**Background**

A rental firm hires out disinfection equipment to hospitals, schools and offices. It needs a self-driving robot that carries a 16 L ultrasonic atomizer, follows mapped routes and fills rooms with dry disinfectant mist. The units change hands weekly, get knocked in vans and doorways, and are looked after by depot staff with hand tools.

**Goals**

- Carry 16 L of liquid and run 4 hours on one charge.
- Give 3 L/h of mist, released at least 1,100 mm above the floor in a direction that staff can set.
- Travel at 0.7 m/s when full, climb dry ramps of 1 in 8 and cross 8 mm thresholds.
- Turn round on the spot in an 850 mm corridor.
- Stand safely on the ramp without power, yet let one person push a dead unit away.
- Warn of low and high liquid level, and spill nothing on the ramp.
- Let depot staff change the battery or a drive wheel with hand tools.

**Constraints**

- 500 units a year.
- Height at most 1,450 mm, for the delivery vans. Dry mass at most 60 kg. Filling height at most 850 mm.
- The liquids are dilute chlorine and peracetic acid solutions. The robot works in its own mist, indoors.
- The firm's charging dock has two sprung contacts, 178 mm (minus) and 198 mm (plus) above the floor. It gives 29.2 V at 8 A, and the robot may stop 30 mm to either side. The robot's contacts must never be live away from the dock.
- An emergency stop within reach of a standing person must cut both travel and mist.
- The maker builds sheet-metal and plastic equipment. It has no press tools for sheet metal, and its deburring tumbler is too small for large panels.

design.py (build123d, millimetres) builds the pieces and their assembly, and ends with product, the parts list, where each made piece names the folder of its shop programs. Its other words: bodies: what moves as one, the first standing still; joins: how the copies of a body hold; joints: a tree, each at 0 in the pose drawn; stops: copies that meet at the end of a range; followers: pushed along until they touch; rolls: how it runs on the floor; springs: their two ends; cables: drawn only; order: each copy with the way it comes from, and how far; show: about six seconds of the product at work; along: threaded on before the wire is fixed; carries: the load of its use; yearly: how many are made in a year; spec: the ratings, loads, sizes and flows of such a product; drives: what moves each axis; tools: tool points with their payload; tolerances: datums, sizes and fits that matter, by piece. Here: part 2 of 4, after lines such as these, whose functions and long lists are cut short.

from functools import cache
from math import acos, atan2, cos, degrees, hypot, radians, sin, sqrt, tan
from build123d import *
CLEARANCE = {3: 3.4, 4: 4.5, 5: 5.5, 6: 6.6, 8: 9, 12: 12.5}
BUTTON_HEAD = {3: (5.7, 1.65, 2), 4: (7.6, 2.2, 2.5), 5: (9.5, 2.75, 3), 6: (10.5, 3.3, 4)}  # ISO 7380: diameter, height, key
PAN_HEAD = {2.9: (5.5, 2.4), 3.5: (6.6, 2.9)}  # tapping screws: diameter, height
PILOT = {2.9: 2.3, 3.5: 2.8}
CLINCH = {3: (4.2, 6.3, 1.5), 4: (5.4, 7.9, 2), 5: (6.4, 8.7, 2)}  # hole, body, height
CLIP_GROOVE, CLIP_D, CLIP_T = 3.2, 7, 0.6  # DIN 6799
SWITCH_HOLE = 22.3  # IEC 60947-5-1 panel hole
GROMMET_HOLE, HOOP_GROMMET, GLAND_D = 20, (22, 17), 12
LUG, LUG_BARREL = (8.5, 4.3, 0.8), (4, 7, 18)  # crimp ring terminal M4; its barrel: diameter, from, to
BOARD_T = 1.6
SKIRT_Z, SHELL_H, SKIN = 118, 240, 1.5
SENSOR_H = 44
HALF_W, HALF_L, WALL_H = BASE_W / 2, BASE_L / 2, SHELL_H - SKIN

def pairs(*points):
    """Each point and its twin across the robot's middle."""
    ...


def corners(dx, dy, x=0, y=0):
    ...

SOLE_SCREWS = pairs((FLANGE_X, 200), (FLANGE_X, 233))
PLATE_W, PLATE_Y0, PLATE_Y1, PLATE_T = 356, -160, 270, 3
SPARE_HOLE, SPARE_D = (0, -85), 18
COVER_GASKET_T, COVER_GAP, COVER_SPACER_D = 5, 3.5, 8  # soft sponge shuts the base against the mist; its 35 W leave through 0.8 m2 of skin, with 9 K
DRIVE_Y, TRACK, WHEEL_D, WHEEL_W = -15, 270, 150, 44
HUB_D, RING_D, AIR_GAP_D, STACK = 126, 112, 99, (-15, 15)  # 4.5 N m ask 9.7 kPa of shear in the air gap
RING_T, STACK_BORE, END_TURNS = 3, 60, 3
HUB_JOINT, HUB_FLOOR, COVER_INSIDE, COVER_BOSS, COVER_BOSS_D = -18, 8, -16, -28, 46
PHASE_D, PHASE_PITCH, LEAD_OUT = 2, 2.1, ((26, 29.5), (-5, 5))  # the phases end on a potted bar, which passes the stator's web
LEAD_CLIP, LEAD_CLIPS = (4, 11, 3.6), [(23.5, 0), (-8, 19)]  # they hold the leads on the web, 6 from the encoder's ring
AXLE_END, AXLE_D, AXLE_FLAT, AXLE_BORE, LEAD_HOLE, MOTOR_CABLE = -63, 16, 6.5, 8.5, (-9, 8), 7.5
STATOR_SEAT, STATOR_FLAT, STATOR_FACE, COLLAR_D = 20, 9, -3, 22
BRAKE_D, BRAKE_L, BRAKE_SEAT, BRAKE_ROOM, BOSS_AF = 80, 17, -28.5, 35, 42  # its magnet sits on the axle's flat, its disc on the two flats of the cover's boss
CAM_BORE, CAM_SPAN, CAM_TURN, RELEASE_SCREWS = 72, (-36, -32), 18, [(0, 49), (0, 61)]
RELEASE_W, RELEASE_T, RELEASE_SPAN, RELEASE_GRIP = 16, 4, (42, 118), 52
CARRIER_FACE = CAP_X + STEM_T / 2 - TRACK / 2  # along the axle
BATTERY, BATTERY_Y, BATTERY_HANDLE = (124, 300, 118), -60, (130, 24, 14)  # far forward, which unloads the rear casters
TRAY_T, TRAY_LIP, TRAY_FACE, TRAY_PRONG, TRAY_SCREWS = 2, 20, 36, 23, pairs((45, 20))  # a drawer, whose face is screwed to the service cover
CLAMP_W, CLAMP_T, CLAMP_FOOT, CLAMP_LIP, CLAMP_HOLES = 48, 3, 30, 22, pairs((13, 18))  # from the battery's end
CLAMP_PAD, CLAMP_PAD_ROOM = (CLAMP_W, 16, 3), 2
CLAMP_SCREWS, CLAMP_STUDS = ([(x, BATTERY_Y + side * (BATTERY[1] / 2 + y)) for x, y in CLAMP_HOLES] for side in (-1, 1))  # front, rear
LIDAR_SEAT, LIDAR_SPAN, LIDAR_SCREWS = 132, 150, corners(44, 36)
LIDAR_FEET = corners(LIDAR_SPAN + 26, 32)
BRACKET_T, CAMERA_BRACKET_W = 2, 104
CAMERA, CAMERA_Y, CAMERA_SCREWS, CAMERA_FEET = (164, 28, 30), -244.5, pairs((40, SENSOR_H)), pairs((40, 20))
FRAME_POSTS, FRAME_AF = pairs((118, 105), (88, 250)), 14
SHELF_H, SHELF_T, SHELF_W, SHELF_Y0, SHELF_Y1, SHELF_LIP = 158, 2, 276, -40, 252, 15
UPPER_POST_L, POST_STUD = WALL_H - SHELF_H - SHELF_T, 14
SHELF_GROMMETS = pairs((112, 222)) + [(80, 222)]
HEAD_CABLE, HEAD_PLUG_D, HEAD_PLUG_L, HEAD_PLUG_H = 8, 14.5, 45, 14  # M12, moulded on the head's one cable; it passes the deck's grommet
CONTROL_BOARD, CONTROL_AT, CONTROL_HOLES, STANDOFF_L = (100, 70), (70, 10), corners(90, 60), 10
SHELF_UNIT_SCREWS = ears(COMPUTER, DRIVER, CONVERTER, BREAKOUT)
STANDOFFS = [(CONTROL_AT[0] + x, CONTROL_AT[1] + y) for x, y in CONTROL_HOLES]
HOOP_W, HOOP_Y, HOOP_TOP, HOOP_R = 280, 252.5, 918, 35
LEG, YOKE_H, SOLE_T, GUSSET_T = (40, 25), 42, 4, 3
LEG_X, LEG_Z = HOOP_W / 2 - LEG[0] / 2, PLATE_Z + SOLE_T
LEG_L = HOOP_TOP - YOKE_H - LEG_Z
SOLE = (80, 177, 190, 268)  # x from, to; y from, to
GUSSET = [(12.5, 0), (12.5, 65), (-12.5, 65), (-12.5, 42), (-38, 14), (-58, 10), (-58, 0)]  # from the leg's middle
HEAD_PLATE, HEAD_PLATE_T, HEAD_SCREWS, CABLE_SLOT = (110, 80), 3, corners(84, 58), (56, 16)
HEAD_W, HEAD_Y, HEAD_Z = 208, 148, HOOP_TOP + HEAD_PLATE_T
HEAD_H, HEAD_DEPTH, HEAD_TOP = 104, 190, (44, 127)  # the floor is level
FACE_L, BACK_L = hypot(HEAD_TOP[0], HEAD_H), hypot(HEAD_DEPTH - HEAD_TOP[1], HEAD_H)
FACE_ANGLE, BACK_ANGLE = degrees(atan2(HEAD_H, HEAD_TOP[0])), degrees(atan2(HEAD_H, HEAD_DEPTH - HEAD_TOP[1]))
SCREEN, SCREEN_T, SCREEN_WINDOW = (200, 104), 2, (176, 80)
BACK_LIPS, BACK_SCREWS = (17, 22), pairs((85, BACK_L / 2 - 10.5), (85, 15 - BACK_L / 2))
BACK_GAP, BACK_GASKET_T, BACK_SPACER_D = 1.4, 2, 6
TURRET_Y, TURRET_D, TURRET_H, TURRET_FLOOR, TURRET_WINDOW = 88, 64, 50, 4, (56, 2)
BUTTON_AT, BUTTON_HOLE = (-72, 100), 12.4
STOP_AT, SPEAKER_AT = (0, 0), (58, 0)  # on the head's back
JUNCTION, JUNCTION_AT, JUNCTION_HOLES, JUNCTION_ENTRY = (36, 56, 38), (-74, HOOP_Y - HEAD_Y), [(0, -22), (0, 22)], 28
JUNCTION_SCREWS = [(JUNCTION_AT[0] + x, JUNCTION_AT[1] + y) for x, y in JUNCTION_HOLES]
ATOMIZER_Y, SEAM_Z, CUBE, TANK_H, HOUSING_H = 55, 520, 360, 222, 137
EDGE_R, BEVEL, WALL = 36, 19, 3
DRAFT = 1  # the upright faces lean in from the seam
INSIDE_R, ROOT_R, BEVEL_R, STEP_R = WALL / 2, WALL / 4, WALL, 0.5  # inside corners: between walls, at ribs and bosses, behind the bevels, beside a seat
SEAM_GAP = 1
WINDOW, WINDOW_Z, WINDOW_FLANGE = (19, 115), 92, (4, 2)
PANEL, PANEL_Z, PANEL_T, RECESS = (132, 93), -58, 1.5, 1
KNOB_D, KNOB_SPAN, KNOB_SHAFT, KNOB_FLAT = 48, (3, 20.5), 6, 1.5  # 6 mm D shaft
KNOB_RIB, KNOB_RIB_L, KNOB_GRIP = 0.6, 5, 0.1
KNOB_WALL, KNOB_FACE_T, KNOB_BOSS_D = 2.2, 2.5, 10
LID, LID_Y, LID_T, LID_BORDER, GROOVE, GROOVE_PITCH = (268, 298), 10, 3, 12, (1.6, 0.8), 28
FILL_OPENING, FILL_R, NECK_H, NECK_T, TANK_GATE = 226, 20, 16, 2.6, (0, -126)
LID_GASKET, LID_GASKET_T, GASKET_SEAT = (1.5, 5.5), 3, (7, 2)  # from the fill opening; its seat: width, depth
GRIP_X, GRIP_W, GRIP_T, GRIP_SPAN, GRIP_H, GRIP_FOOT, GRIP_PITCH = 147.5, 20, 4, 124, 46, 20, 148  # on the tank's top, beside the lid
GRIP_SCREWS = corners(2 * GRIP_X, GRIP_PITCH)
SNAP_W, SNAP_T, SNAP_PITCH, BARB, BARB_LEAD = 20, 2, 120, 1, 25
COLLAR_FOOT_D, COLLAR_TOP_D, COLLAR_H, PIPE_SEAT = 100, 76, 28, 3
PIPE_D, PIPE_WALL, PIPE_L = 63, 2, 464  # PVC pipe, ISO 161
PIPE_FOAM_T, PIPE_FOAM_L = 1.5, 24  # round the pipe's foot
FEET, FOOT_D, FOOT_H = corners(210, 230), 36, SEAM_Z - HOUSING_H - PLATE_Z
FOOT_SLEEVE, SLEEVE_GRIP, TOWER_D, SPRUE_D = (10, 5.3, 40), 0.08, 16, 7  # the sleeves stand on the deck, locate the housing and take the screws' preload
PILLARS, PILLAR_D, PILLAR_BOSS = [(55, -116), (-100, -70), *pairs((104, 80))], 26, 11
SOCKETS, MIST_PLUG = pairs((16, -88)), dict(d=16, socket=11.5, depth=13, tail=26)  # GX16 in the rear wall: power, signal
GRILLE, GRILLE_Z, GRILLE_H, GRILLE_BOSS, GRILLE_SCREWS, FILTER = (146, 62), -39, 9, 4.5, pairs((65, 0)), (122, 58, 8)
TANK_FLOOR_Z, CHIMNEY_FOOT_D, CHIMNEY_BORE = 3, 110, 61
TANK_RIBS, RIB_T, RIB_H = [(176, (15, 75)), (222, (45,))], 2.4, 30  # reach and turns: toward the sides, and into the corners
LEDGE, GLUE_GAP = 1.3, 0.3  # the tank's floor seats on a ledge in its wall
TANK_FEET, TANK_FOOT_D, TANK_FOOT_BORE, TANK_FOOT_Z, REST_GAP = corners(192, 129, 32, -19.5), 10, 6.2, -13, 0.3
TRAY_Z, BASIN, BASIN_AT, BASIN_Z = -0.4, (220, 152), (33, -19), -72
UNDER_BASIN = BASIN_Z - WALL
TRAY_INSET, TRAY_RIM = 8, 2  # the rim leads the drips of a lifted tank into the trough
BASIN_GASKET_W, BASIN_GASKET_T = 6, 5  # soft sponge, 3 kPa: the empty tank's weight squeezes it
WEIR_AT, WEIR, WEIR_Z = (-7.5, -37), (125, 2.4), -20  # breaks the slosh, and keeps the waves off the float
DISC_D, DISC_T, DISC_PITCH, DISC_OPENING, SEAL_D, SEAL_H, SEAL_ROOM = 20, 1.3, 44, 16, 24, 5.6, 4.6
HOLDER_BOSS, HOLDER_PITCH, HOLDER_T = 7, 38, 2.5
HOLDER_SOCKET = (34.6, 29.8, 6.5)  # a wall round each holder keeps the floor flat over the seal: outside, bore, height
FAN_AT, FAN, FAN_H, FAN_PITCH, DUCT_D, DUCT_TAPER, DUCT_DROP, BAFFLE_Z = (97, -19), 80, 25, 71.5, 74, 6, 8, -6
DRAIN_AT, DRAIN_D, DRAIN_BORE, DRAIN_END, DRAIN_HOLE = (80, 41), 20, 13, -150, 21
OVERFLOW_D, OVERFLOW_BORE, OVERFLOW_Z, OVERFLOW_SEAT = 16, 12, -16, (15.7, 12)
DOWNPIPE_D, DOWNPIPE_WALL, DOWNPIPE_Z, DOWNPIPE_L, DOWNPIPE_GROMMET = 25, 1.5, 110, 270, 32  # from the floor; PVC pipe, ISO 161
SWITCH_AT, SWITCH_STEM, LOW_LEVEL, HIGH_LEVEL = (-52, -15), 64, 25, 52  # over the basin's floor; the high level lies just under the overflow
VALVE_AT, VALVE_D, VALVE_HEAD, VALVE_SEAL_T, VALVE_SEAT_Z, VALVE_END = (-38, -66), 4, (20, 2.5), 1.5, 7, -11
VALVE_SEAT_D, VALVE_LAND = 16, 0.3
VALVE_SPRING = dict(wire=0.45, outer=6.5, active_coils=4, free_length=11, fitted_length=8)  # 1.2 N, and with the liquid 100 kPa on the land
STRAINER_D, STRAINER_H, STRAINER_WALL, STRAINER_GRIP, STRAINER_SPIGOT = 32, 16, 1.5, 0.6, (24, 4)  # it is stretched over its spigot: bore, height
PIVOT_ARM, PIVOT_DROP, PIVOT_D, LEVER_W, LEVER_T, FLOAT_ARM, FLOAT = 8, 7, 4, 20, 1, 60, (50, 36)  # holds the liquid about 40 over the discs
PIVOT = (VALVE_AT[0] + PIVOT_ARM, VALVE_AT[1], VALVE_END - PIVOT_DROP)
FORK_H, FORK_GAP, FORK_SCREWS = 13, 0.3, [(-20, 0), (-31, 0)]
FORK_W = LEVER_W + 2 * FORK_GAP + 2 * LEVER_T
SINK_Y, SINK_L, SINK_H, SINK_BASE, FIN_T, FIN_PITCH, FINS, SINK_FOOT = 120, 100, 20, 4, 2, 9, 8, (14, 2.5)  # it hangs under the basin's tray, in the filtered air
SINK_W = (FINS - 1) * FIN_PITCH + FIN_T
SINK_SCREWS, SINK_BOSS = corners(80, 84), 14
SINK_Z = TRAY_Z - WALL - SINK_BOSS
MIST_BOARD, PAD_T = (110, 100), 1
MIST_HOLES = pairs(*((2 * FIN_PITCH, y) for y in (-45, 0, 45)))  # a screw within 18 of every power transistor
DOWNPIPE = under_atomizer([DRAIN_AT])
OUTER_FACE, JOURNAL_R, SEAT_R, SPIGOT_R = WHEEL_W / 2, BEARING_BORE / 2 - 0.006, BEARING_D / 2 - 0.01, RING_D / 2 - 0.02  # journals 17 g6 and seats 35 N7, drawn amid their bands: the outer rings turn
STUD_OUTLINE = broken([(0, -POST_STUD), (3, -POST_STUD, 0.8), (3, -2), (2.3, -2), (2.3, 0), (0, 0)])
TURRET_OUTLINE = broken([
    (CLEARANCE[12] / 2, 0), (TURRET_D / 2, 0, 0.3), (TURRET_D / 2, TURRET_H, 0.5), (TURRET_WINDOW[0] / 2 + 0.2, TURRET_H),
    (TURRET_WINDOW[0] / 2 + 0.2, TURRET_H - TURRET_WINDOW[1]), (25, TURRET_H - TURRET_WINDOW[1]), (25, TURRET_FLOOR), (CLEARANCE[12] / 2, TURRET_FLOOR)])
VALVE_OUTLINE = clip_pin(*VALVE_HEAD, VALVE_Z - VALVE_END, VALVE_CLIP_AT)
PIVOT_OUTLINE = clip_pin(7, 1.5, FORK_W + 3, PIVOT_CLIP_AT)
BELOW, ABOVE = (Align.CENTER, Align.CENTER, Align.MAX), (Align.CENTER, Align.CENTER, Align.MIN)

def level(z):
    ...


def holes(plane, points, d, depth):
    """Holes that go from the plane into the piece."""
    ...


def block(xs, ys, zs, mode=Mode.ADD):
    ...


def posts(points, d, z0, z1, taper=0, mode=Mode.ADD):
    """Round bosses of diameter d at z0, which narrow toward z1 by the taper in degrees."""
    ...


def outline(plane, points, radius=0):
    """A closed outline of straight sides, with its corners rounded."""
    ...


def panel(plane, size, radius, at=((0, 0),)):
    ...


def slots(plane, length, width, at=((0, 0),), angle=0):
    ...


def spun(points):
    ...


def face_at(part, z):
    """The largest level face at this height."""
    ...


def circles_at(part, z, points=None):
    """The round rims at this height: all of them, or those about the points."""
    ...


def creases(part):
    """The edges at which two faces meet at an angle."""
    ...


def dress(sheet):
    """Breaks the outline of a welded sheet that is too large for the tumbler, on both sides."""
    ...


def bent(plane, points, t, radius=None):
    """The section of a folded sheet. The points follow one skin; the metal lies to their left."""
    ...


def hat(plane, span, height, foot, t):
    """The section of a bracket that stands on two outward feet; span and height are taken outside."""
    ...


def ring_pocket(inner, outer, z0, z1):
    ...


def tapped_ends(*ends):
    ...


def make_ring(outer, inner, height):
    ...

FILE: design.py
def make_battery_tray():
    """The battery's drawer, y as on the robot. Its two prongs straddle the foot of the camera's bracket; its face is the grip."""
    face = HALF_L + COVER_GAP
    a, root, back = BATTERY[0] / 2 + 1.5 + TRAY_T, BATTERY_Y - BATTERY[1] / 2 - 2, face - 4 * TRAY_T
    tip, notch, flat = root - TRAY_PRONG, CAMERA_BRACKET_W / 2 + 0.5, a - 3 * TRAY_T
    mouth = [(notch, root), (notch, tip + 8), (notch + 6, tip)]
    with BuildPart() as tray:
        extrude(bent(Plane.XZ.offset(-back), [(-a, TRAY_LIP), (-a, 0), (a, 0), (a, TRAY_LIP)], TRAY_T), back - tip)
        extrude(bent(Plane.YZ, [(back, 0), (face, 0), (face, TRAY_FACE)], TRAY_T), flat, both=True)
        extrude(outline(Plane.XY, mouth + [(-x, y) for x, y in mouth[::-1]]), TRAY_T, mode=Mode.SUBTRACT)
        extrude(panel(Plane.XY, (90, 110), 8, [(0, back - 75)]), TRAY_T, mode=Mode.SUBTRACT)
        holes(level(TRAY_T), CLAMP_STUDS, 5, TRAY_T)
        holes(Plane.XZ.offset(TRAY_T - face), TRAY_SCREWS, CLINCH[4][0], TRAY_T)
    return tray.part


def make_battery_clamp():
    """Stands against the battery's end, at y = 0, and reaches over it; its slots take up the battery's length."""
    height = BATTERY[2] + CLAMP_PAD_ROOM
    with BuildPart() as clamp:
        extrude(bent(Plane.YZ, [(-CLAMP_LIP, height), (0, height), (0, 0), (CLAMP_FOOT, 0)], CLAMP_T), CLAMP_W / 2, both=True)
        extrude(slots(Plane.XY, CLEARANCE[5] + 3, CLEARANCE[5], CLAMP_HOLES, 90), CLAMP_T, mode=Mode.SUBTRACT)
    return clamp.part


def make_lidar_bracket():
    with BuildPart() as bracket:
        extrude(hat(Plane.XZ, LIDAR_SPAN, LIDAR_SEAT, 22, BRACKET_T), 27, both=True)
        holes(level(LIDAR_SEAT), LIDAR_SCREWS, CLEARANCE[3], BRACKET_T)
        holes(level(BRACKET_T), LIDAR_FEET, CLEARANCE[5], BRACKET_T)
    return bracket.part


def make_camera_bracket():
    with BuildPart() as bracket:
        extrude(bent(Plane.YZ, [(0, SENSOR_H + 12), (0, 0), (30, 0)], BRACKET_T), CAMERA_BRACKET_W / 2, both=True)
        holes(Plane.XZ, CAMERA_SCREWS, CLEARANCE[3], BRACKET_T)
        holes(level(BRACKET_T), CAMERA_FEET + [(x, y - CAMERA_Y) for x, y in CLAMP_SCREWS], CLEARANCE[5], BRACKET_T)  # the front clamp stands on this foot
    return bracket.part


def hexagon(across_flats, z=0):
    with BuildSketch(level(z)) as shape:
        RegularPolygon(across_flats / 2, 6, major_radius=False)
    return shape.sketch


def make_lower_post():
    with BuildPart() as post:
        extrude(hexagon(FRAME_AF), SHELF_H)
        tapped_ends((0, -1), (SHELF_H, 1))
    return post.part


def make_upper_post():
    with BuildPart() as post:
        extrude(hexagon(FRAME_AF), UPPER_POST_L)
        spun(STUD_OUTLINE)
        tapped_ends((UPPER_POST_L, 1))
    return post.part


def make_shelf():
    a = SHELF_W / 2
    with BuildPart() as shelf:
        extrude(bent(Plane.XZ.offset(-SHELF_Y1), [(a, -SHELF_LIP), (a, 0), (-a, 0), (-a, -SHELF_LIP)], SHELF_T), SHELF_Y1 - SHELF_Y0)
        extrude(panel(Plane.XY, (18, 20), 4, FRAME_POSTS[2:]), -SHELF_T)  # ears for the rear posts
        holes(Plane.XY, FRAME_POSTS, CLEARANCE[6], SHELF_T)
        holes(Plane.XY, SHELF_GROMMETS, GROMMET_HOLE, SHELF_T)
        holes(Plane.XY, DOWNPIPE, DOWNPIPE_D + 3, SHELF_T)
        holes(Plane.XY, STANDOFFS, CLINCH[3][0], SHELF_T)
        holes(Plane.XY, SHELF_UNIT_SCREWS, CLINCH[4][0], SHELF_T)
    return shelf.part


def make_control_board():
    with BuildPart() as board:
        extrude(panel(Plane.XY, CONTROL_BOARD, 2), BOARD_T)
        holes(level(BOARD_T), CONTROL_HOLES, 3.2, BOARD_T)
    return board.part


# ---------------------------------------------------------------- hoop and head
LEG_R = 2


def make_hoop_leg():
    with BuildPart() as leg:
        extrude(panel(Plane.XY, LEG, LEG_R), LEG_L)
        extrude(panel(Plane.XY, (LEG[0] - 2 * SKIN, LEG[1] - 2 * SKIN), LEG_R - SKIN), LEG_L, mode=Mode.SUBTRACT)
    return leg.part


def make_hoop_sole():
    """About the leg's middle; it is turned over for the right leg."""
    x0, x1, y0, y1 = SOLE
    here = lambda points: [(x - LEG_X, y - HOOP_Y) for x, y in points if x > 0 and y > y0]
    with BuildPart() as sole:
        extrude(panel(Plane.XY, (x1 - x0, y1 - y0), 4, here([((x0 + x1) / 2, (y0 + y1) / 2)])), SOLE_T)
        extrude(panel(Plane.XY, (LEG[0] - 8, LEG[1] - 7), 4), SOLE_T, mode=Mode.SUBTRACT)  # cable way
        holes(level(SOLE_T), here(SOLE_SCREWS), CLEARANCE[4], SOLE_T)
        holes(level(SOLE_T), here(FRAME_POSTS), CLEARANCE[6], SOLE_T)
    return sole.part


def make_hoop_gusset():
    with BuildPart() as gusset:
        extrude(outline(Plane.XY, GUSSET), GUSSET_T)
    return gusset.part


def make_yoke_face(dressed=True):
    with BuildPart() as face:
        Box(HOOP_W, YOKE_H, SKIN, align=(Align.CENTER, Align.MIN, Align.MIN))
        fillet(face.edges().filter_by(Axis.Z).group_by(Axis.Y)[-1], HOOP_R)
        if dressed:
            dress(face)
    return face.part


def make_yoke_band():
    a = HOOP_W / 2
    with BuildPart() as band:
        extrude(bent(Plane.XZ, [(a, 0), (a, YOKE_H), (-a, YOKE_H), (-a, 0)], SKIN, HOOP_R - SKIN), LEG[1] / 2 - SKIN, both=True)
        extrude(slots(level(YOKE_H), *CABLE_SLOT), -SKIN, mode=Mode.SUBTRACT)
    return band.part


def make_yoke_bottom():
    with BuildPart() as strip:
        Box(HOOP_W - 2 * LEG[0] + 2 * SKIN, LEG[1] - 2 * SKIN, SKIN, align=ABOVE)
    return strip.part


def make_head_plate():
    with BuildPart() as plate:
        extrude(panel(Plane.XY, HEAD_PLATE, 6), HEAD_PLATE_T)
        holes(level(HEAD_PLATE_T), [(0, 0)], HOOP_GROMMET[0] + 4, HEAD_PLATE_T)
        holes(level(HEAD_PLATE_T), HEAD_SCREWS, CLEARANCE[5], HEAD_PLATE_T)
    return plate.part


# The head's origin is the middle of its lower front edge. These planes lie amid its sloping faces, y up the slope.
HEAD_FACE = Plane(Pos(0, HEAD_TOP[0] / 2, HEAD_H / 2) * Rot(FACE_ANGLE, 0, 0))
HEAD_BACK = Plane(Pos(0, (HEAD_TOP[1] + HEAD_DEPTH) / 2, HEAD_H / 2) * Rot(0, 0, 180) * Rot(BACK_ANGLE, 0, 0))
BACK_RUN, BACK_RISE = cos(radians(BACK_ANGLE)), sin(radians(BACK_ANGLE))


def make_head_hood():
    lip = (HEAD_TOP[1] + BACK_LIPS[0] * BACK_RUN, HEAD_H - BACK_LIPS[0] * BACK_RISE)
    foot = (0.6 * HEAD_TOP[0] / HEAD_H, 0.6)
    with BuildPart() as hood:
        extrude(bent(Plane.YZ, [lip, (HEAD_TOP[1], HEAD_H), (HEAD_TOP[0], HEAD_H), foot], SKIN), HEAD_W / 2 - SKIN, both=True)
        extrude(panel(HEAD_FACE, SCREEN_WINDOW, 3), -SKIN, mode=Mode.SUBTRACT)
        holes(level(HEAD_H), [(0, TURRET_Y)], CLEARANCE[12], SKIN)
        holes(level(HEAD_H), [BUTTON_AT], BUTTON_HOLE, SKIN)
        holes(HEAD_BACK, BACK_SCREWS[:2], CLINCH[3][0], SKIN)
    return hood.part


def make_head_floor():
    lip = (HEAD_DEPTH - BACK_LIPS[1] * BACK_RUN, BACK_LIPS[1] * BACK_RISE)
    front = SKIN * (HEAD_TOP[0] + FACE_L) / HEAD_H  # meets the inside of the hood
    with BuildPart() as floor:
        extrude(bent(Plane.YZ, [(front, 0), (HEAD_DEPTH, 0), lip], SKIN), HEAD_W / 2 - SKIN, both=True)
        holes(level(SKIN), [(x, HOOP_Y - HEAD_Y + y) for x, y in HEAD_SCREWS], CLINCH[5][0], SKIN)
        holes(level(SKIN), [(0, HOOP_Y - HEAD_Y)], HOOP_GROMMET[0], SKIN)
        holes(level(SKIN), JUNCTION_SCREWS, CLEARANCE[3], SKIN)
        holes(HEAD_BACK, BACK_SCREWS[2:], CLINCH[3][0], SKIN)
    return floor.part


def make_head_cheek():
    with BuildPart() as cheek:
        extrude(outline(Plane.XY, [(0, 0), (HEAD_DEPTH, 0), (HEAD_TOP[1], HEAD_H), (HEAD_TOP[0], HEAD_H)], SKIN), SKIN)
    return cheek.part


def make_head_back():
    with BuildPart() as back:
        extrude(panel(Plane.XY, (HEAD_W, BACK_L - 2), 2), SKIN)
        holes(level(SKIN), BACK_SCREWS, CLEARANCE[3], SKIN)
        extrude(slots(Plane.XY, 24, 2.5, [(SPEAKER_AT[0], SPEAKER_AT[1] + 5 * k) for k in range(-2, 3)]), SKIN, mode=Mode.SUBTRACT)  # for the speaker
        holes(level(SKIN), [STOP_AT], SWITCH_HOLE, SKIN)
    return back.part


def make_head_gasket():
    with BuildPart() as gasket:
        extrude(panel(Plane.XY, (HEAD_W, BACK_L - 2), 2), BACK_GASKET_T)
        extrude(panel(Plane.XY, (HEAD_W - 16, BACK_L - 42), 4, [(0, 2.5)]), BACK_GASKET_T, mode=Mode.SUBTRACT)
        holes(level(BACK_GASKET_T), BACK_SCREWS, BACK_SPACER_D, BACK_GASKET_T)
    return gasket.part


def make_turret():
    with BuildPart() as turret:
        spun(TURRET_OUTLINE)
    return turret.part


def make_turret_window():
    with BuildPart() as window:
        Cylinder(TURRET_WINDOW[0] / 2, TURRET_WINDOW[1], align=ABOVE)
    return window.part


# ---------------------------------------------------------------- atomizer
SLOPE = tan(radians(DRAFT))
# Planes on the outer faces, y up
TANK_FRONT = Plane(Pos(0, -CUBE / 2, 0) * Rot(90 - DRAFT, 0, 0) * Pos(0, WINDOW_Z, 0))
PANEL_SEAT = Plane(Pos(0, -CUBE / 2, 0) * Rot(90 + DRAFT, 0, 0) * Pos(0, PANEL_Z, -RECESS))
HOUSING_BACK = Plane(Rot(0, 0, 180) * Pos(0, -CUBE / 2, 0) * Rot(90 + DRAFT, 0, 0) * Pos(0, GRILLE_Z, 0))
DISCS = [Rot(0, 0, 45 + 90 * k) * Pos(DISC_PITCH / sqrt(2), 0, 0) for k in range(4)]
DISC_PLACES = [(d.position.X, d.position.Y) for d in DISCS]
HOLDER_SCREWS = [((d * Pos(0, y, 0)).position.X, (d * Pos(0, y, 0)).position.Y) for d in DISCS for y in (-HOLDER_PITCH / 2, HOLDER_PITCH / 2)]
FAN_SCREWS, SINK_PLACES = corners(FAN_PITCH, FAN_PITCH, *FAN_AT), [(x, SINK_Y + y) for x, y in SINK_SCREWS]
FORK_PLACES, FORK_Z = [(PIVOT[0] + x, PIVOT[1] + y) for x, y in FORK_SCREWS], PIVOT[2] - FORK_H


@cache
def half_cube(height, inset=0):
    """The tank's (height > 0) or the housing's body: front and rear edges rounded, side faces bevelled all round."""
    way, flank = (1 if height > 0 else -1), CUBE / 2 - BEVEL - inset * tan(radians(22.5))
    taper = lambda z0: [(s * (CUBE / 2 - inset - z * SLOPE), way * z) for s, z in ((1, z0), (1, abs(height) - inset), (-1, abs(height) - inset), (-1, z0))]
    with BuildPart() as half:
        with BuildSketch(Plane.YZ) as profile:
            Polygon(*taper(-2 * BEVEL)[::way], align=None)
            fillet(profile.vertices().group_by(Axis.Y)[-1 if way > 0 else 0], EDGE_R - inset)
        extrude(amount=flank)
        extrude(half.faces().sort_by(Axis.X)[-1], BEVEL + 1, taper=45)
        mirror(about=Plane.YZ)
        extrude(outline(Plane.XZ, taper(0)), CUBE, both=True, mode=Mode.INTERSECT)
    return half.part


@cache
def cube_room(height):
    """The room inside the tank or the housing, rounded behind the bevels."""
    with BuildPart() as room:
        add(half_cube(height, WALL))
        fillet([edge for edge in creases(room.part) if abs(edge.center().Z) > WALL], BEVEL_R)
    return room.part


def seam_outline(z, inset, radius=0):
    a = CUBE / 2 - inset
    b = CUBE - BEVEL - inset * sqrt(2) - a
    return outline(level(z), [(a, -b), (a, b), (b, a), (-b, a), (-a, b), (-a, -b), (-b, -a), (b, -a)], radius)


def window_opening(depth):
    """The level window's slot, which a slide forms."""
    return Solid.extrude(slots(Plane.XZ.offset(CUBE / 2), WINDOW[1], WINDOW[0], [(0, WINDOW_Z)], 90).face(), (0, depth, 0))


def tank_mouth(inset):
    """What lies inside the tank's skin by the inset, up to the ledge."""
    with BuildPart() as slab:
        add(half_cube(TANK_H, inset))
        split(bisect_by=level(TANK_FLOOR_Z + WALL), keep=Keep.BOTTOM)
    return slab.part


def fill_outline(z, grow=0):
    return panel(level(z), (FILL_OPENING + 2 * grow, FILL_OPENING + 2 * grow), FILL_R + grow)


def make_tank():
    seat = TANK_H - GASKET_SEAT[1]
    with BuildPart() as tank:
        add(half_cube(TANK_H))
        add(cube_room(TANK_H), mode=Mode.SUBTRACT)
        add(tank_mouth(WALL - LEDGE), mode=Mode.SUBTRACT)
        # Fill opening: a sunk seat for the lid's gasket, and a neck for its snap arms
        extrude(fill_outline(TANK_H - WALL, GASKET_SEAT[0] + WALL), -GASKET_SEAT[1])
        extrude(fill_outline(TANK_H, NECK_T), -NECK_H, taper=DRAFT)
        extrude(fill_outline(TANK_H), -NECK_H, taper=DRAFT, mode=Mode.SUBTRACT)
        extrude(fill_outline(TANK_H, GASKET_SEAT[0]), -GASKET_SEAT[1], mode=Mode.SUBTRACT)
        fillet(face_at(tank, seat - WALL).inner_wires().edges(), INSIDE_R)
        fillet(face_at(tank, TANK_H - WALL).inner_wires().edges() + [edge for z in (seat, seat - WALL) for edge in face_at(tank, z).outer_wire().edges()], ROOT_R)
        add(window_opening(3 * WALL), mode=Mode.SUBTRACT)
        holes(level(TANK_H), GRIP_SCREWS, CLEARANCE[4], WALL)
    return tank.part


def make_tank_grip():
    """Stands on the tank's top; its feet are tapped for screws from inside."""
    with BuildPart() as grip:
        extrude(hat(Plane.YZ, GRIP_SPAN, GRIP_H, GRIP_FOOT, GRIP_T), GRIP_W / 2, both=True)
        ends = grip.edges().filter_by(Axis.Z).group_by(Axis.Y)
        fillet(ends[0] + ends[-1], 5)
        holes(level(GRIP_T), [(0, -GRIP_PITCH / 2), (0, GRIP_PITCH / 2)], 4, GRIP_T)
    return grip.part


def make_level_window():
    """z = 0 is the tank's outer face."""
    with BuildPart() as window:
        extrude(slots(Plane.XY, WINDOW[1] - 0.3, WINDOW[0] - 0.3, angle=90), -WALL)
        extrude(slots(level(-WALL), WINDOW[1] + 2 * WINDOW_FLANGE[0], WINDOW[0] + 2 * WINDOW_FLANGE[0], angle=90), -WINDOW_FLANGE[1])
    return window.part


CHIMNEY_TOP = TANK_H - 1
CHIMNEY_TAPER = degrees(atan2(CHIMNEY_FOOT_D / 2 - CHIMNEY_BORE / 2 - WALL, CHIMNEY_TOP - TANK_FLOOR_Z))


def tank_ribs(z, reach, turns):
    """Four ribs at each turn, highest at the chimney; they run out short of the wall."""
    root = CHIMNEY_FOOT_D / 2 - 10
    with BuildPart() as ribs:
        with BuildSketch(level(z)):
            for turn in turns:
                with PolarLocations((root + reach) / 2, 4, turn):
                    Rectangle(reach - root, RIB_T)
        extrude(amount=RIB_H, taper=0.75)
        revolve(outline(Plane.XZ, [(root + 15, z + RIB_H), (reach + 2, z + 1), (reach + 2, z + RIB_H)]), Axis.Z, mode=Mode.SUBTRACT)
    return ribs.part


def make_tank_floor():
    top = TANK_FLOOR_Z + WALL
    with BuildPart() as floor:
        add(tank_mouth(WALL - LEDGE + GLUE_GAP))
        extrude(seam_outline(0, WALL + 0.6, BEVEL_R), -4, taper=4)  # locating step
        fillet(face_at(floor, 0).inner_wires().edges(), STEP_R)
        extrude(seam_outline(-4, 2 * WALL, BEVEL_R), TANK_FLOOR_Z + 4, taper=2, mode=Mode.SUBTRACT)
        fillet(face_at(floor, TANK_FLOOR_Z).edges(), ROOT_R)
        posts([(0, 0)], CHIMNEY_FOOT_D, TANK_FLOOR_Z, CHIMNEY_TOP, CHIMNEY_TAPER)
        fillet(face_at(floor, top).inner_wires().edges(), INSIDE_R)
        bare = floor.solid()
        add([tank_ribs(top, reach, turns) for reach, turns in TANK_RIBS])
        fillet((creases(floor.part) - bare.edges()).filter_by(lambda edge: bare.is_inside(edge @ 0.5, 0.01)), ROOT_R)
        posts([(0, 0)], CHIMNEY_FOOT_D - 2 * WALL, TANK_FLOOR_Z, CHIMNEY_TOP, CHIMNEY_TAPER, Mode.SUBTRACT)
        fillet(face_at(floor, TANK_FLOOR_Z).inner_wires().edges(), INSIDE_R + WALL)
        # A spigot for the strainer, slit so that the tank runs empty
        bore, rise = STRAINER_SPIGOT
        posts([VALVE_AT], STRAINER_D - 2 * STRAINER_WALL + STRAINER_GRIP, top, top + rise)
        holes(level(top + rise), [VALVE_AT], bore, rise)
        extrude(slots(level(top), STRAINER_D + 2, 4, [VALVE_AT]), rise, taper=2, mode=Mode.SUBTRACT)
        # Valve: a seat ring above, a guide below, four ports between them
        posts([VALVE_AT], VALVE_SEAT_D + 2 * (VALVE_LAND + VALVE_SEAT_Z - top), top, VALVE_SEAT_Z, 45)
        holes(level(VALVE_SEAT_Z), [VALVE_AT], VALVE_SEAT_D, VALVE_SEAT_Z - top)
        posts([VALVE_AT], 7, TANK_FLOOR_Z, 0)
        fillet(circles_at(floor, TANK_FLOOR_Z, [VALVE_AT]), STEP_R)
        holes(level(top), [VALVE_AT], VALVE_D + 0.3, top)
        holes(level(top), corners(8, 8, *VALVE_AT), 3, WALL)
        # Feet keep the valve's stem off a table, and let the tank seat only the right way round
        posts(TANK_FEET, TANK_FOOT_D, TANK_FLOOR_Z, TANK_FOOT_Z, 1)
        posts(TANK_FEET, TANK_FOOT_BORE, TANK_FOOT_Z, TANK_FLOOR_Z, 1, Mode.SUBTRACT)
        fillet(circles_at(floor, TANK_FLOOR_Z, TANK_FEET), ROOT_R)
    return floor.part

PILLAR_TOP, FLOOR_Z, FOOT_Z = TRAY_Z - WALL, WALL - HOUSING_H, -HOUSING_H - FOOT_H
TOWER_Z = FOOT_Z - PLATE_T + FOOT_SLEEVE[2]
AIR_SLOTS = [(11 * k, GRILLE_Z) for k in range(-4, 5)]


def make_housing():
    with BuildPart() as housing:
        add(half_cube(-HOUSING_H))
        split(bisect_by=level(-SEAM_GAP), keep=Keep.BOTTOM)
        extrude(seam_outline(0, SEAM_GAP), -SEAM_GAP)  # leaves the shadow line at the seam
        add(cube_room(-HOUSING_H), mode=Mode.SUBTRACT)
        # The feet are cored from below, so that the floor drains to its weep; the screws stand in towers above it
        posts(FEET + [(0, 0)], FOOT_D, -HOUSING_H, FOOT_Z, 3)
        posts(FEET + [(0, 0)], FOOT_D - 2 * WALL - 0.5, FOOT_Z, -HOUSING_H, 1, Mode.SUBTRACT)
        posts([(0, 0)], SPRUE_D, -HOUSING_H, FOOT_Z, 1)
        posts(FEET, TOWER_D, -HOUSING_H, FOOT_Z, 1)
        posts(FEET, TOWER_D, FLOOR_Z, TOWER_Z, 1)
        fillet(circles_at(housing, -HOUSING_H) + circles_at(housing, FLOOR_Z), ROOT_R)
        holes(level(TOWER_Z), FEET, FOOT_SLEEVE[0] - SLEEVE_GRIP, TOWER_Z - FOOT_Z)
        # Hollow pillars that carry the basin
        posts(PILLARS, PILLAR_D, FLOOR_Z, PILLAR_TOP, 1.5)
        posts(PILLARS, PILLAR_D - 5, -HOUSING_H, PILLAR_TOP - WALL, 1.5, Mode.SUBTRACT)
        fillet(circles_at(housing, FLOOR_Z, PILLARS) + circles_at(housing, PILLAR_TOP - WALL), INSIDE_R)
        fillet(circles_at(housing, -HOUSING_H, PILLARS), INSIDE_R + WALL)
        posts(PILLARS, 7, PILLAR_TOP - WALL, PILLAR_TOP - PILLAR_BOSS, 1)
        fillet(circles_at(housing, PILLAR_TOP - WALL).group_by(SortBy.RADIUS)[0], ROOT_R)
        holes(level(PILLAR_TOP), PILLARS, PILOT[3.5], PILLAR_BOSS)
        posts([DRAIN_AT], DRAIN_HOLE + 0.3, FLOOR_Z + 1, -HOUSING_H - 1, 2, Mode.SUBTRACT)  # for the overflow, and a weep into the downpipe
        # Front: recess for the panel, holes for the potentiometer's bush and tab
        extrude(panel(PANEL_SEAT, (PANEL[0] + 0.6, PANEL[1] + 0.6), 4.3), RECESS + 1, taper=-3, mode=Mode.SUBTRACT)
        holes(Plane.XZ.offset(CUBE / 2), [(0, PANEL_Z)], 7.4, 2 * WALL)
        holes(Plane.XZ.offset(CUBE / 2), [(7.8, PANEL_Z)], 3, 2 * WALL)
        # Rear: air inlet and sockets
        holes(Plane.XZ.offset(2 * WALL - CUBE / 2), SOCKETS, MIST_PLUG["d"] + 0.3, 2 * WALL)
        extrude(slots(Plane.XZ.offset(-CUBE / 2), 48, 7, AIR_SLOTS, 90), 2 * WALL, mode=Mode.SUBTRACT)
        with Locations(Plane.XZ.offset(WALL - CUBE / 2)), Locations(*[(x, GRILLE_Z) for x, _ in GRILLE_SCREWS]):
            Cone(3.1, 3.3, GRILLE_BOSS + WALL + GRILLE_Z * SLOPE, align=BELOW)
        holes(Plane.XZ.offset(2 * WALL - CUBE / 2), [(x, GRILLE_Z) for x, _ in GRILLE_SCREWS], PILOT[2.9], 2 * WALL + GRILLE_BOSS)
    return housing.part


def make_control_panel():
    with BuildPart() as face:
        extrude(panel(Plane.XY, PANEL, 4), PANEL_T)
        holes(level(PANEL_T), [(0, 0)], 14, PANEL_T)
    return face.part


def knob_bore(z, play):
    with BuildSketch(level(z)) as shape:
        Circle(KNOB_SHAFT / 2 + play)
        with Locations((0, KNOB_FLAT + play + KNOB_SHAFT / 2)):
            Rectangle(2 * KNOB_SHAFT, KNOB_SHAFT, mode=Mode.SUBTRACT)
    return shape.sketch


def make_knob():
    """z = 0 is the panel's seat."""
    rim, top = KNOB_SPAN
    ceiling = top - KNOB_FACE_T
    with BuildPart() as knob:
        posts([(0, 0)], KNOB_D, rim, top, 2)
        fillet(knob.edges().sort_by(Axis.Z)[-1], 2.5)
        posts([(0, 0)], KNOB_D - 2 * KNOB_WALL, rim, ceiling, 2, Mode.SUBTRACT)
        fillet(circles_at(knob, ceiling), KNOB_FACE_T / 2)
        posts([(0, 0)], KNOB_BOSS_D, ceiling, 8.5, 1)
        fillet(circles_at(knob, ceiling).sort_by(SortBy.RADIUS)[0], ROOT_R)
        extrude(knob_bore(8.5, 0.12), top - 11, taper=0.5, mode=Mode.SUBTRACT)
        ring = KNOB_SHAFT / 2 + KNOB_RIB / 2 - KNOB_GRIP  # four crush ribs hold the shaft, two of them on its flat
        posts(pairs((ring * sin(radians(50)), -ring * cos(radians(50))), (1.5, KNOB_FLAT + KNOB_RIB / 2 - KNOB_GRIP)), KNOB_RIB, ceiling, ceiling - KNOB_RIB_L)
        extrude(slots(level(top), 14, 1.6, [(0, -12)], 90), -0.6, mode=Mode.SUBTRACT)  # pointer
    return knob.part


GRILLE_WALL, GRILLE_EDGE_R = 2, 3


def make_air_grille():
    with BuildPart() as grille:
        extrude(panel(Plane.XY, GRILLE, 5), GRILLE_H, taper=2)
        extrude(panel(Plane.XY, (GRILLE[0] - 2 * GRILLE_WALL, GRILLE[1] - 2 * GRILLE_WALL), 3), GRILLE_H - GRILLE_WALL, taper=2, mode=Mode.SUBTRACT)
        fillet(face_at(grille, GRILLE_H - GRILLE_WALL).edges(), GRILLE_WALL / 2)
        fillet(face_at(grille, GRILLE_H).edges(), GRILLE_EDGE_R)
        posts(GRILLE_SCREWS, 7, GRILLE_H - GRILLE_WALL, GRILLE_BOSS + 0.05, 1)
        fillet(circles_at(grille, GRILLE_H - GRILLE_WALL), GRILLE_WALL / 4)
        holes(level(GRILLE_H), GRILLE_SCREWS, 3.2, GRILLE_H)
        extrude(slots(level(GRILLE_H), 34, 4, [(38 * i, 7 * k) for i in (-1, 0, 1) for k in range(-3, 4)]), -GRILLE_WALL, mode=Mode.SUBTRACT)
    return grille.part


def basin_outline(z, grow=0):
    return panel(level(z), (BASIN[0] + 2 * grow, BASIN[1] + 2 * grow), 12 + grow, [BASIN_AT])


def make_basin():
    duct, seat = [FAN_AT], BASIN_Z - OVERFLOW_SEAT[1]
    with BuildPart() as basin:
        extrude(seam_outline(TRAY_Z, TRAY_INSET), -WALL)
        extrude(seam_outline(TRAY_Z, TRAY_INSET), TRAY_RIM, taper=3)
        extrude(seam_outline(TRAY_Z, TRAY_INSET + TRAY_RIM), TRAY_RIM, mode=Mode.SUBTRACT)
        extrude(basin_outline(TRAY_Z, WALL), UNDER_BASIN - TRAY_Z, taper=1)
        extrude(basin_outline(TRAY_Z), BASIN_Z - TRAY_Z, taper=1, mode=Mode.SUBTRACT)
        posts(PILLARS, 13, TRAY_Z, TANK_FLOOR_Z - REST_GAP, 2)  # the full tank's floor settles on these rests
        holes(level(TANK_FLOOR_Z), PILLARS, 9, TANK_FLOOR_Z - TRAY_Z)
        holes(level(TRAY_Z), PILLARS, 4.4, WALL)
        holes(level(TRAY_Z), FEET, SPARE_D, WALL)  # for a long key to the foot screws; plugs shut them
        extrude(slots(level(BASIN_Z), *WEIR, [WEIR_AT]), WEIR_Z - BASIN_Z, taper=0.5)
        posts(SINK_PLACES, 7.4, TRAY_Z - WALL, SINK_Z, 1)
        holes(level(TRAY_Z - WALL), SINK_PLACES, PILOT[3.5], SINK_BOSS)
        # Air standpipe, whose rim is the baffle, and the fan's seat under it
        posts(duct, DUCT_D + 5.5, BASIN_Z, BAFFLE_Z, DUCT_TAPER)
        posts(duct, DUCT_D + 6.5, UNDER_BASIN, UNDER_BASIN - DUCT_DROP, 1)
        posts(duct, DUCT_D + 1.5, UNDER_BASIN - DUCT_DROP, BASIN_Z, 1, Mode.SUBTRACT)
        posts(duct, DUCT_D, BASIN_Z, BAFFLE_Z, DUCT_TAPER, Mode.SUBTRACT)
        posts(FAN_SCREWS, 7.4, UNDER_BASIN, UNDER_BASIN - DUCT_DROP, 1)
        holes(level(UNDER_BASIN + 0.5), FAN_SCREWS, PILOT[3.5], DUCT_DROP + 0.5)
        # Openings, sockets and bosses for the four discs
        socket, bore, drop = HOLDER_SOCKET
        holes(level(BASIN_Z), DISC_PLACES, DISC_OPENING, WALL)
        posts(DISC_PLACES, socket, UNDER_BASIN, UNDER_BASIN - drop, 1)
        posts(DISC_PLACES, bore, UNDER_BASIN - drop, UNDER_BASIN, 1, Mode.SUBTRACT)
        posts(HOLDER_SCREWS, 6.2, UNDER_BASIN, UNDER_BASIN - HOLDER_BOSS, 1)
        holes(level(UNDER_BASIN + 0.8), HOLDER_SCREWS, PILOT[2.9], HOLDER_BOSS + 0.8)
        # Posts for the float's fork, cored from the top
        posts(FORK_PLACES, 6.6, BASIN_Z, FORK_Z, 0.75)
        holes(level(FORK_Z), FORK_PLACES, PILOT[2.9], 11)
        holes(level(BASIN_Z), [SWITCH_AT], 8.4, WALL)
        # The overflow's spout, with a seat for its tube
        posts([DRAIN_AT], DRAIN_D, UNDER_BASIN, DRAIN_END, 1)
        posts([DRAIN_AT], OVERFLOW_SEAT[0], BASIN_Z, seat, 0.5, Mode.SUBTRACT)
        posts([DRAIN_AT], OVERFLOW_D + 0.6, BASIN_Z, BASIN_Z - 1, 30, Mode.SUBTRACT)
        posts([DRAIN_AT], DRAIN_BORE, seat, DRAIN_END, 0.5, Mode.SUBTRACT)
    return basin.part


def make_downpipe():
    return make_ring(DOWNPIPE_D, DOWNPIPE_D - 2 * DOWNPIPE_WALL, DOWNPIPE_L)


def make_basin_gasket():
    with BuildPart() as gasket:
        extrude(basin_outline(0, 2 + BASIN_GASKET_W), BASIN_GASKET_T)
        extrude(basin_outline(0, 2), BASIN_GASKET_T, mode=Mode.SUBTRACT)
    return gasket.part


def make_disc_holder():
    """z = 0 seats on the basin's bosses."""
    seat = HOLDER_BOSS - SEAL_ROOM
    with BuildPart() as holder:
        with BuildSketch():
            Circle(SEAL_D / 2 + 2.4)
            SlotCenterToCenter(HOLDER_PITCH, 8, rotation=90)
        extrude(amount=-HOLDER_T)
        posts([(0, 0)], SEAL_D + 4.8, 0, HOLDER_BOSS - 1, 1.5)
        posts([(0, 0)], SEAL_D + 0.6, HOLDER_BOSS - 1, seat, 2, Mode.SUBTRACT)
        holes(level(seat), [(0, 0)], DISC_OPENING + 2, seat)
        holes(Plane.XY, [(0, 0)], 12, HOLDER_T)
        holes(Plane.XY, [(0, -HOLDER_PITCH / 2), (0, HOLDER_PITCH / 2)], 3.3, HOLDER_T)
    return holder.part


def sink_section():
    """The outer two fins end at y = 0, with feet, the others at y = 1; x across."""
    edge, root = SINK_W / 2, SINK_H - SINK_BASE
    points = [(edge + SINK_FOOT[0], 0), (edge + SINK_FOOT[0], SINK_FOOT[1]), (edge, SINK_FOOT[1]), (edge, SINK_H)]
    points += [(-x, y) for x, y in points[::-1]]
    for k in range(FINS - 1):
        left, right = FIN_T - edge + k * FIN_PITCH, (k + 1) * FIN_PITCH - edge
        points += [(left, 0 if k == 0 else 1), (left, root), (right, root), (right, 0 if k == FINS - 2 else 1)]
    return points


def make_heat_sink():
    with BuildPart() as sink:
        extrude(outline(Plane.XZ, sink_section()), SINK_L / 2, both=True)
        holes(level(SINK_H), MIST_HOLES, 3, SINK_BASE)
        holes(level(SINK_FOOT[1]), SINK_SCREWS, 4, SINK_FOOT[1])
    return sink.part


def make_mist_board():
    with BuildPart() as board:
        extrude(panel(Plane.XY, MIST_BOARD, 2), BOARD_T)
        holes(level(BOARD_T), MIST_HOLES, 3.2, BOARD_T)
    return board.part


def make_valve_stem():
    with BuildPart() as stem:
        spun(VALVE_OUTLINE)
    return stem.part


def make_valve_seal():
    return make_ring(VALVE_HEAD[0], VALVE_D - 0.5, VALVE_SEAL_T)


def make_valve_spring():
    return make_ring(VALVE_SPRING["outer"], VALVE_SPRING["outer"] - 2 * VALVE_SPRING["wire"], VALVE_SPRING["fitted_length"])


def make_float_lever():
    """About its pivot: the short end lifts the valve's stem when the float sinks.."""
    a, flat = LEVER_W / 2, LEVER_W / 2 - 2 * LEVER_T
    with BuildPart() as lever:
        extrude(bent(Plane.YZ.offset(-PIVOT_ARM - 7), [(a, -5), (a, PIVOT_DROP), (-a, PIVOT_DROP), (-a, -5)], LEVER_T), PIVOT_ARM + 37)
        extrude(slots(level(PIVOT_DROP), FLOAT_ARM + 2 * flat - 20, 2 * flat, [(FLOAT_ARM / 2 + 10, 0)]), -LEVER_T)
        holes(Plane.XZ.offset(a), [(0, 0)], PIVOT_D + 0.25, LEVER_W)
        holes(level(PIVOT_DROP), [(FLOAT_ARM, 0)], CLEARANCE[4], LEVER_T)
    return lever.part


def make_float_fork():
    a, flat = FORK_W / 2, FORK_W / 2 - 2 * LEVER_T
    with BuildPart() as fork:
        extrude(bent(Plane.YZ, [(-a, FORK_H + 5), (-a, 0), (a, 0), (a, FORK_H + 5)], LEVER_T), 7, both=True)
        block((FORK_SCREWS[1][0] - 5, 0), (-flat, flat), (0, LEVER_T))
        holes(Plane.XZ.offset(a), [(0, FORK_H)], PIVOT_D + 0.25, FORK_W)
        holes(level(LEVER_T), FORK_SCREWS, 3.3, LEVER_T)
    return fork.part


def make_float_pin():
    with BuildPart() as pin:
        spun(PIVOT_OUTLINE)
    return pin.part


LID_HOLE, LID_SKIRT, LID_PLAY = CHIMNEY_BORE, 7, 0.5
SNAPS = [Rot(0, 0, turn) * Pos(FILL_OPENING / 2 - LID_PLAY, side * SNAP_PITCH / 2) for turn in (0, 180) for side in (1, -1)]
SNAP_L = NECK_H + BARB + 0.5 + (BARB + 0.5) / tan(radians(BARB_LEAD))


def snap_arm():
    """Hangs from z = 0, its barb toward +x. The barb holds at 45 degrees, so that a pull opens it."""
    catch = 0.2 - NECK_H
    section = [(0, 0), (0, catch), (BARB, catch - BARB), (BARB, -NECK_H - BARB - 0.5), (-0.5, -SNAP_L), (SNAP_L * SLOPE - SNAP_T, -SNAP_L), (-SNAP_T, 0)]
    side = [(SNAP_W / 2, 0), (SNAP_W / 2 - SNAP_L * SLOPE, -SNAP_L)]
    with BuildPart() as arm:
        extrude(outline(Plane.XZ, section), SNAP_W / 2, both=True)
        extrude(outline(Plane.YZ, side + [(-y, z) for y, z in side[::-1]]), SNAP_T, both=True, mode=Mode.INTERSECT)
    return arm.part


def make_lid():
    width, length = LID
    field = (width - 2 * LID_BORDER, length - 2 * LID_BORDER)
    arm = snap_arm()
    with BuildPart() as lid:
        with BuildSketch() as plan:
            with Locations((0, LID_Y)):
                Rectangle(width, length)
            fillet(plan.vertices().group_by(Axis.Y)[0], 16)
        extrude(amount=LID_T)
        block((-width / 2, width / 2), (LID_Y + length / 2 - 2.5, LID_Y + length / 2), (-3, 0))  # lip over the tank's rounded rear edge
        # Skirt and snap arms
        extrude(fill_outline(0, -LID_PLAY), -LID_SKIRT, taper=2)
        extrude(fill_outline(-LID_SKIRT, -LID_PLAY - 2), LID_SKIRT, taper=2, mode=Mode.SUBTRACT)
        with BuildSketch(level(-LID_SKIRT)):
            with Locations(*SNAPS):
                Rectangle(4 * SNAP_T, SNAP_W + 6)
        extrude(amount=LID_SKIRT, taper=2, mode=Mode.SUBTRACT)
        with Locations(*SNAPS):
            add(arm)
        with BuildSketch(level(LID_T)):
            with Locations(Rot(0, 0, -45)), GridLocations(0, GROOVE_PITCH, 1, 15):
                Rectangle(2 * length, GROOVE[0])
            with Locations((0, LID_Y)):
                RectangleRounded(*field, 8, mode=Mode.INTERSECT)
            Circle(COLLAR_FOOT_D / 2 - 1, mode=Mode.SUBTRACT)
        extrude(amount=-GROOVE[1], mode=Mode.SUBTRACT)
        with BuildSketch(level(LID_T)):
            with Locations((0, LID_Y)):
                RectangleRounded(field[0] + GROOVE[0], field[1] + GROOVE[0], 8 + GROOVE[0] / 2)
                RectangleRounded(field[0] - GROOVE[0], field[1] - GROOVE[0], 8 - GROOVE[0] / 2, mode=Mode.SUBTRACT)
        extrude(amount=-GROOVE[1], mode=Mode.SUBTRACT)
        posts([TANK_GATE], 11, 0, 0.7, 45, Mode.SUBTRACT)  # clears the stub of the tank's sprue
        holes(level(LID_T), [(0, 0)], LID_HOLE, LID_T)
        holes(level(LID_T), [(0, -COLLAR_FOOT_D / 2 - 8)], 2, LID_T)  # the tank's vent
    return lid.part


def make_lid_gasket():
    with BuildPart() as gasket:
        extrude(fill_outline(0, LID_GASKET[1]), LID_GASKET_T)
        extrude(fill_outline(0, LID_GASKET[0]), LID_GASKET_T, mode=Mode.SUBTRACT)
    return gasket.part


COLLAR_SPIGOT = 20


def make_collar():
    foot, top, pipe, spigot = COLLAR_FOOT_D / 2, COLLAR_TOP_D / 2, PIPE_D / 2, CHIMNEY_BORE / 2 - 0.3
    with BuildPart() as collar:
        spun([(foot, 0), (foot, 2), (top, COLLAR_H), (pipe + 0.76 * PIPE_FOAM_T, COLLAR_H), (pipe + 0.6 * PIPE_FOAM_T, PIPE_SEAT),  # the socket squeezes the pipe's foam
              (spigot - 2.6, PIPE_SEAT), (spigot - 2.3, -COLLAR_SPIGOT), (spigot - 0.3, -COLLAR_SPIGOT), (spigot, 0), (pipe + 3, 0),
              (pipe + 3.4, COLLAR_H - 3), (top - 1, COLLAR_H - 3), (foot - 2.7, 0)])
    return collar.part


def make_mist_pipe():
    return make_ring(PIPE_D, PIPE_D - 2 * PIPE_WALL, PIPE_L)


# ---------------------------------------------------------------- bought parts
def make_button_screw(d, length):
    across, height, key = BUTTON_HEAD[d]
    with BuildPart() as screw:
        with BuildSketch(Plane.XZ):
            with BuildLine():
                Polyline((0.27 * across, height), (0, height), (0, -length), (d / 2, -length), (d / 2, 0), (across / 2, 0), (across / 2, 0.15 * height))
                RadiusArc((across / 2, 0.15 * height), (0.27 * across, height), -0.6 * across)
            make_face()
        revolve(axis=Axis.Z)
        extrude(hexagon(key, height), -0.6 * height, mode=Mode.SUBTRACT)
    return screw.part


def make_tapping_screw(d, length):
    across, height = PAN_HEAD[d]
    with BuildPart() as screw:
        spun([(0, -length), (0.1 * d, -length), (d / 2, 0.8 * d - length), (d / 2, 0), (across / 2, 0), (across / 2, 0.55 * height), (across / 3, height), (0, height)])
        for size in ((d, 0.7), (0.7, d)):
            extrude(panel(level(height), size, 0.1), -height / 2, mode=Mode.SUBTRACT)
    return screw.part


def make_nut(d, across_flats, height, collar=0):
    with BuildPart() as nut:
        extrude(hexagon(across_flats), height)
        if collar:
            posts([(0, 0)], 0.9 * across_flats, height, height + collar)
        holes(level(height + collar), [(0, 0)], d, height + collar)
    return nut.part


def make_clinch_nut(d):
    hole, across, height = CLINCH[d]
    with BuildPart() as nut:
        spun([(d / 2, -0.9), (hole / 2, -0.9), (hole / 2, 0), (across / 2, 0), (across / 2, height), (d / 2, height)])
    return nut.part


def make_blind_nut(d, depth):
    hole, across, _ = CLINCH[d]
    with BuildPart() as nut:
        spun([(d / 2, -0.9), (hole / 2, -0.9), (hole / 2, 0), (across / 2, 0), (across / 2, depth + 1), (0, depth + 1), (0, depth), (d / 2, depth)])
    return nut.part


def make_lug():
    """Its wire leaves along +x."""
    d, start, end = LUG_BARREL
    with BuildPart() as lug:
        add(make_ring(*LUG))
        block((LUG[1] / 2 + 1, start + 1), (-0.4 * d, 0.4 * d), (0, LUG[2]))
        with Locations(Plane.YZ.offset(start)), Locations((0, d / 2 + 0.1)):
            Cylinder(d / 2, end - start, align=ABOVE)
    return lug.part


def make_round(*steps):
    """A solid round part from its steps: diameter, from, to."""
    with BuildPart() as part:
        for d, z0, z1 in steps:
            posts([(0, 0)], d, z0, z1)
    return part.part


def make_e_clip():
    with BuildPart() as clip:
        add(make_ring(CLIP_D, CLIP_GROOVE, CLIP_T))
        block((0, CLIP_D), (-0.42 * CLIP_GROOVE, 0.42 * CLIP_GROOVE), (0, CLIP_T), Mode.SUBTRACT)
    return clip.part


def make_grommet(hole, bore, t, flange=2):
    r = hole / 2
    with BuildPart() as grommet:
        spun([(bore / 2, -t - 2.5), (r - 0.5, -t - 2.5), (r + 0.8, -t), (r, -t), (r, 0), (r + 2.5, 0), (r + 2.5, flange), (bore / 2, flange)])
    return grommet.part


def make_gland():
    with BuildPart() as gland:
        extrude(hexagon(15), 3.5)
        add(make_round((GLAND_D, -8, 5.5)))
        spun([(0, 5.5), (8.35, 5.5), (8.35, 16), (6, 22), (0, 22)])
        holes(level(22), [(0, 0)], 5, 30)
    return gland.part


def make_panel_socket(d, socket, **_):
    """Its flange seats on z = 0, inside the wall; its thread passes outward, toward -z."""
    return make_round((d, -socket, 7.5), (d + 3, 0, 2.5))


PLUG_RING = 6.3


def make_angled_plug(d, socket, depth, tail):
    """As it sits on its socket; its lead leaves along +x."""
    with BuildPart() as plug:
        posts([(0, 0)], d + 3, PLUG_RING - socket, -socket - 1.6)
        holes(level(PLUG_RING - socket), [(0, 0)], d, PLUG_RING)
        posts([(0, 0)], d + 1, -socket - 1.6, -socket - depth - d / 2)
        with Locations(Plane.YZ), Locations((0, -socket - depth)):
            Cylinder(0.4 * d, tail, align=ABOVE)
    return plug.part


def make_head_plug():
    with BuildPart() as plug:
        posts([(0, 0)], HEAD_PLUG_D, 0, HEAD_PLUG_L)
        posts([(0, 0)], 12, 0, 8, mode=Mode.SUBTRACT)
    return plug.part


def make_junction():
    with BuildPart() as junction:
        extrude(panel(Plane.XY, JUNCTION[:2], 3), JUNCTION[2])
        posts(JUNCTION_POLES, 6, JUNCTION[2], JUNCTION[2] + 3)
        holes(level(8), JUNCTION_HOLES, 3, 8)
    return junction.part


def flatted_bore(z, d, *flats):
    with BuildSketch(level(z)) as bore:
        Circle(d / 2)
        with Locations(*[(x + (d if x > 0 else -d) / 2, 0) for x in flats]):
            Rectangle(d, d, mode=Mode.SUBTRACT)
    return bore.sketch


def make_brake():
    """Magnet, springs, armature and end plate, with a groove for the release cam."""
    r, end = BRAKE_D / 2, CARRIER_FACE + BRAKE_L
    with BuildPart() as brake:
        spun([(0, CARRIER_FACE), (r, CARRIER_FACE), (r, end), (26, end), (26, end - 1.5), (r - 4, end - 1.5), (r - 4, BRAKE_SEAT), (0, BRAKE_SEAT)])
        extrude(flatted_bore(CARRIER_FACE, AXLE_D, AXLE_FLAT), BRAKE_SEAT - CARRIER_FACE, mode=Mode.SUBTRACT)
        ring_pocket(CAM_BORE / 2 - 0.05, r, CAM_SPAN[0] - 0.05, CAM_SPAN[1] + 0.05)
    return brake.part


def make_brake_cam():
    """Its ramps draw the armature back, and its detents keep it there."""
    with BuildPart() as cam:
        posts([(0, 0)], BRAKE_D, *CAM_SPAN)
        block((-RELEASE_W / 2, RELEASE_W / 2), (0, RELEASE_SCREWS[1][1] + 6), CAM_SPAN)
        posts([(0, 0)], CAM_BORE, *CAM_SPAN, mode=Mode.SUBTRACT)
        posts(RELEASE_SCREWS, 4, *CAM_SPAN, mode=Mode.SUBTRACT)
    return cam.part


def make_brake_disc():
    with BuildPart() as disc:
        posts([(0, 0)], BRAKE_D - 10, BRAKE_SEAT + 0.3, BRAKE_SEAT + 3.7)
        extrude(flatted_bore(BRAKE_SEAT, COVER_BOSS_D + 0.3, BOSS_AF / 2 + 0.05, -BOSS_AF / 2 - 0.05), 4, mode=Mode.SUBTRACT)
    return disc.part


def make_tyre():
    with BuildPart() as tyre:
        with BuildSketch(Plane.XZ):
            with BuildLine():
                shoulder, flank = (WHEEL_D / 2 - 2, OUTER_FACE - 6), (WHEEL_D / 2 - 7, OUTER_FACE)
                Polyline(flank, (HUB_D / 2, OUTER_FACE), (HUB_D / 2, -OUTER_FACE), (flank[0], -flank[1]))
                RadiusArc((flank[0], -flank[1]), (shoulder[0], -shoulder[1]), -8)
                ThreePointArc((shoulder[0], -shoulder[1]), (WHEEL_D / 2, 0), shoulder)
                RadiusArc(shoulder, flank, -8)
            make_face()
        revolve(axis=Axis.Z)
        for side in (1, -1):  # notches in the shoulders
            with Locations((0, 0, side * OUTER_FACE)), PolarLocations(WHEEL_D / 2, 30):
                Box(12, 2.5, 12, mode=Mode.SUBTRACT)
    return tyre.part


STATOR_SLOTS, MAGNETS, MAGNET_W = 27, 30, 9
SLOT_SPAN, SLOT_MOUTH, TOOTH_W = (34, 48), 2, 5.5  # open slots between parallel teeth: radius from, to


def slot_bars(z):
    with BuildSketch(level(z)) as bars:
        Circle(SLOT_SPAN[1])
        Circle(SLOT_SPAN[0], mode=Mode.SUBTRACT)
        with PolarLocations(sum(SLOT_SPAN) / 2, STATOR_SLOTS, 180 / STATOR_SLOTS):
            Rectangle(SLOT_SPAN[1] - SLOT_SPAN[0] + 2, TOOTH_W, mode=Mode.SUBTRACT)
    return bars.sketch


def make_stator_core():
    r = STACK_BORE / 2
    with BuildPart() as core:
        spun([(0, STATOR_FACE), (r, STATOR_FACE), (r, STACK[0]), (AIR_GAP_D / 2, STACK[0]), (AIR_GAP_D / 2, STACK[1]), (r, STACK[1]),
              (r, 1), (15, 1), (15, HUB_FLOOR - 0.5), (0, HUB_FLOOR - 0.5)])
        block(*LEAD_OUT, STACK, Mode.SUBTRACT)
        extrude(slot_bars(STACK[0]), STACK[1] - STACK[0], mode=Mode.SUBTRACT)
        with Locations((0, 0, sum(STACK) / 2)), PolarLocations(AIR_GAP_D / 2, STATOR_SLOTS):
            Box(2 * SLOT_MOUTH, SLOT_MOUTH, STACK[1] - STACK[0], mode=Mode.SUBTRACT)
        with BuildSketch(level(STATOR_FACE)):
            Circle(STATOR_SEAT / 2)
            with Locations((STATOR_FLAT + 5, 0)):
                Rectangle(10, STATOR_SEAT, mode=Mode.SUBTRACT)
        extrude(amount=HUB_FLOOR - STATOR_FACE, mode=Mode.SUBTRACT)
    return core.part


def make_stator_winding():
    with BuildPart() as winding:
        extrude(slot_bars(STACK[0]), STACK[1] - STACK[0])
        for z in (STACK[0] - END_TURNS, STACK[1]):
            spun([(33, z), (48.5, z), (48.5, z + END_TURNS), (33, z + END_TURNS)])
        block(*LEAD_OUT, (STATOR_FACE - 4, STACK[1]))
        block((LEAD_OUT[0][0], 34), LEAD_OUT[1], (STACK[1], STACK[1] + END_TURNS))
    return winding.part


def make_lead_clip():
    length, width, height = LEAD_CLIP
    with BuildPart() as clip:
        Box(length, width, height, align=BELOW)
        Box(length, 3 * PHASE_PITCH, PHASE_D + 0.3, align=BELOW, mode=Mode.SUBTRACT)
    return clip.part
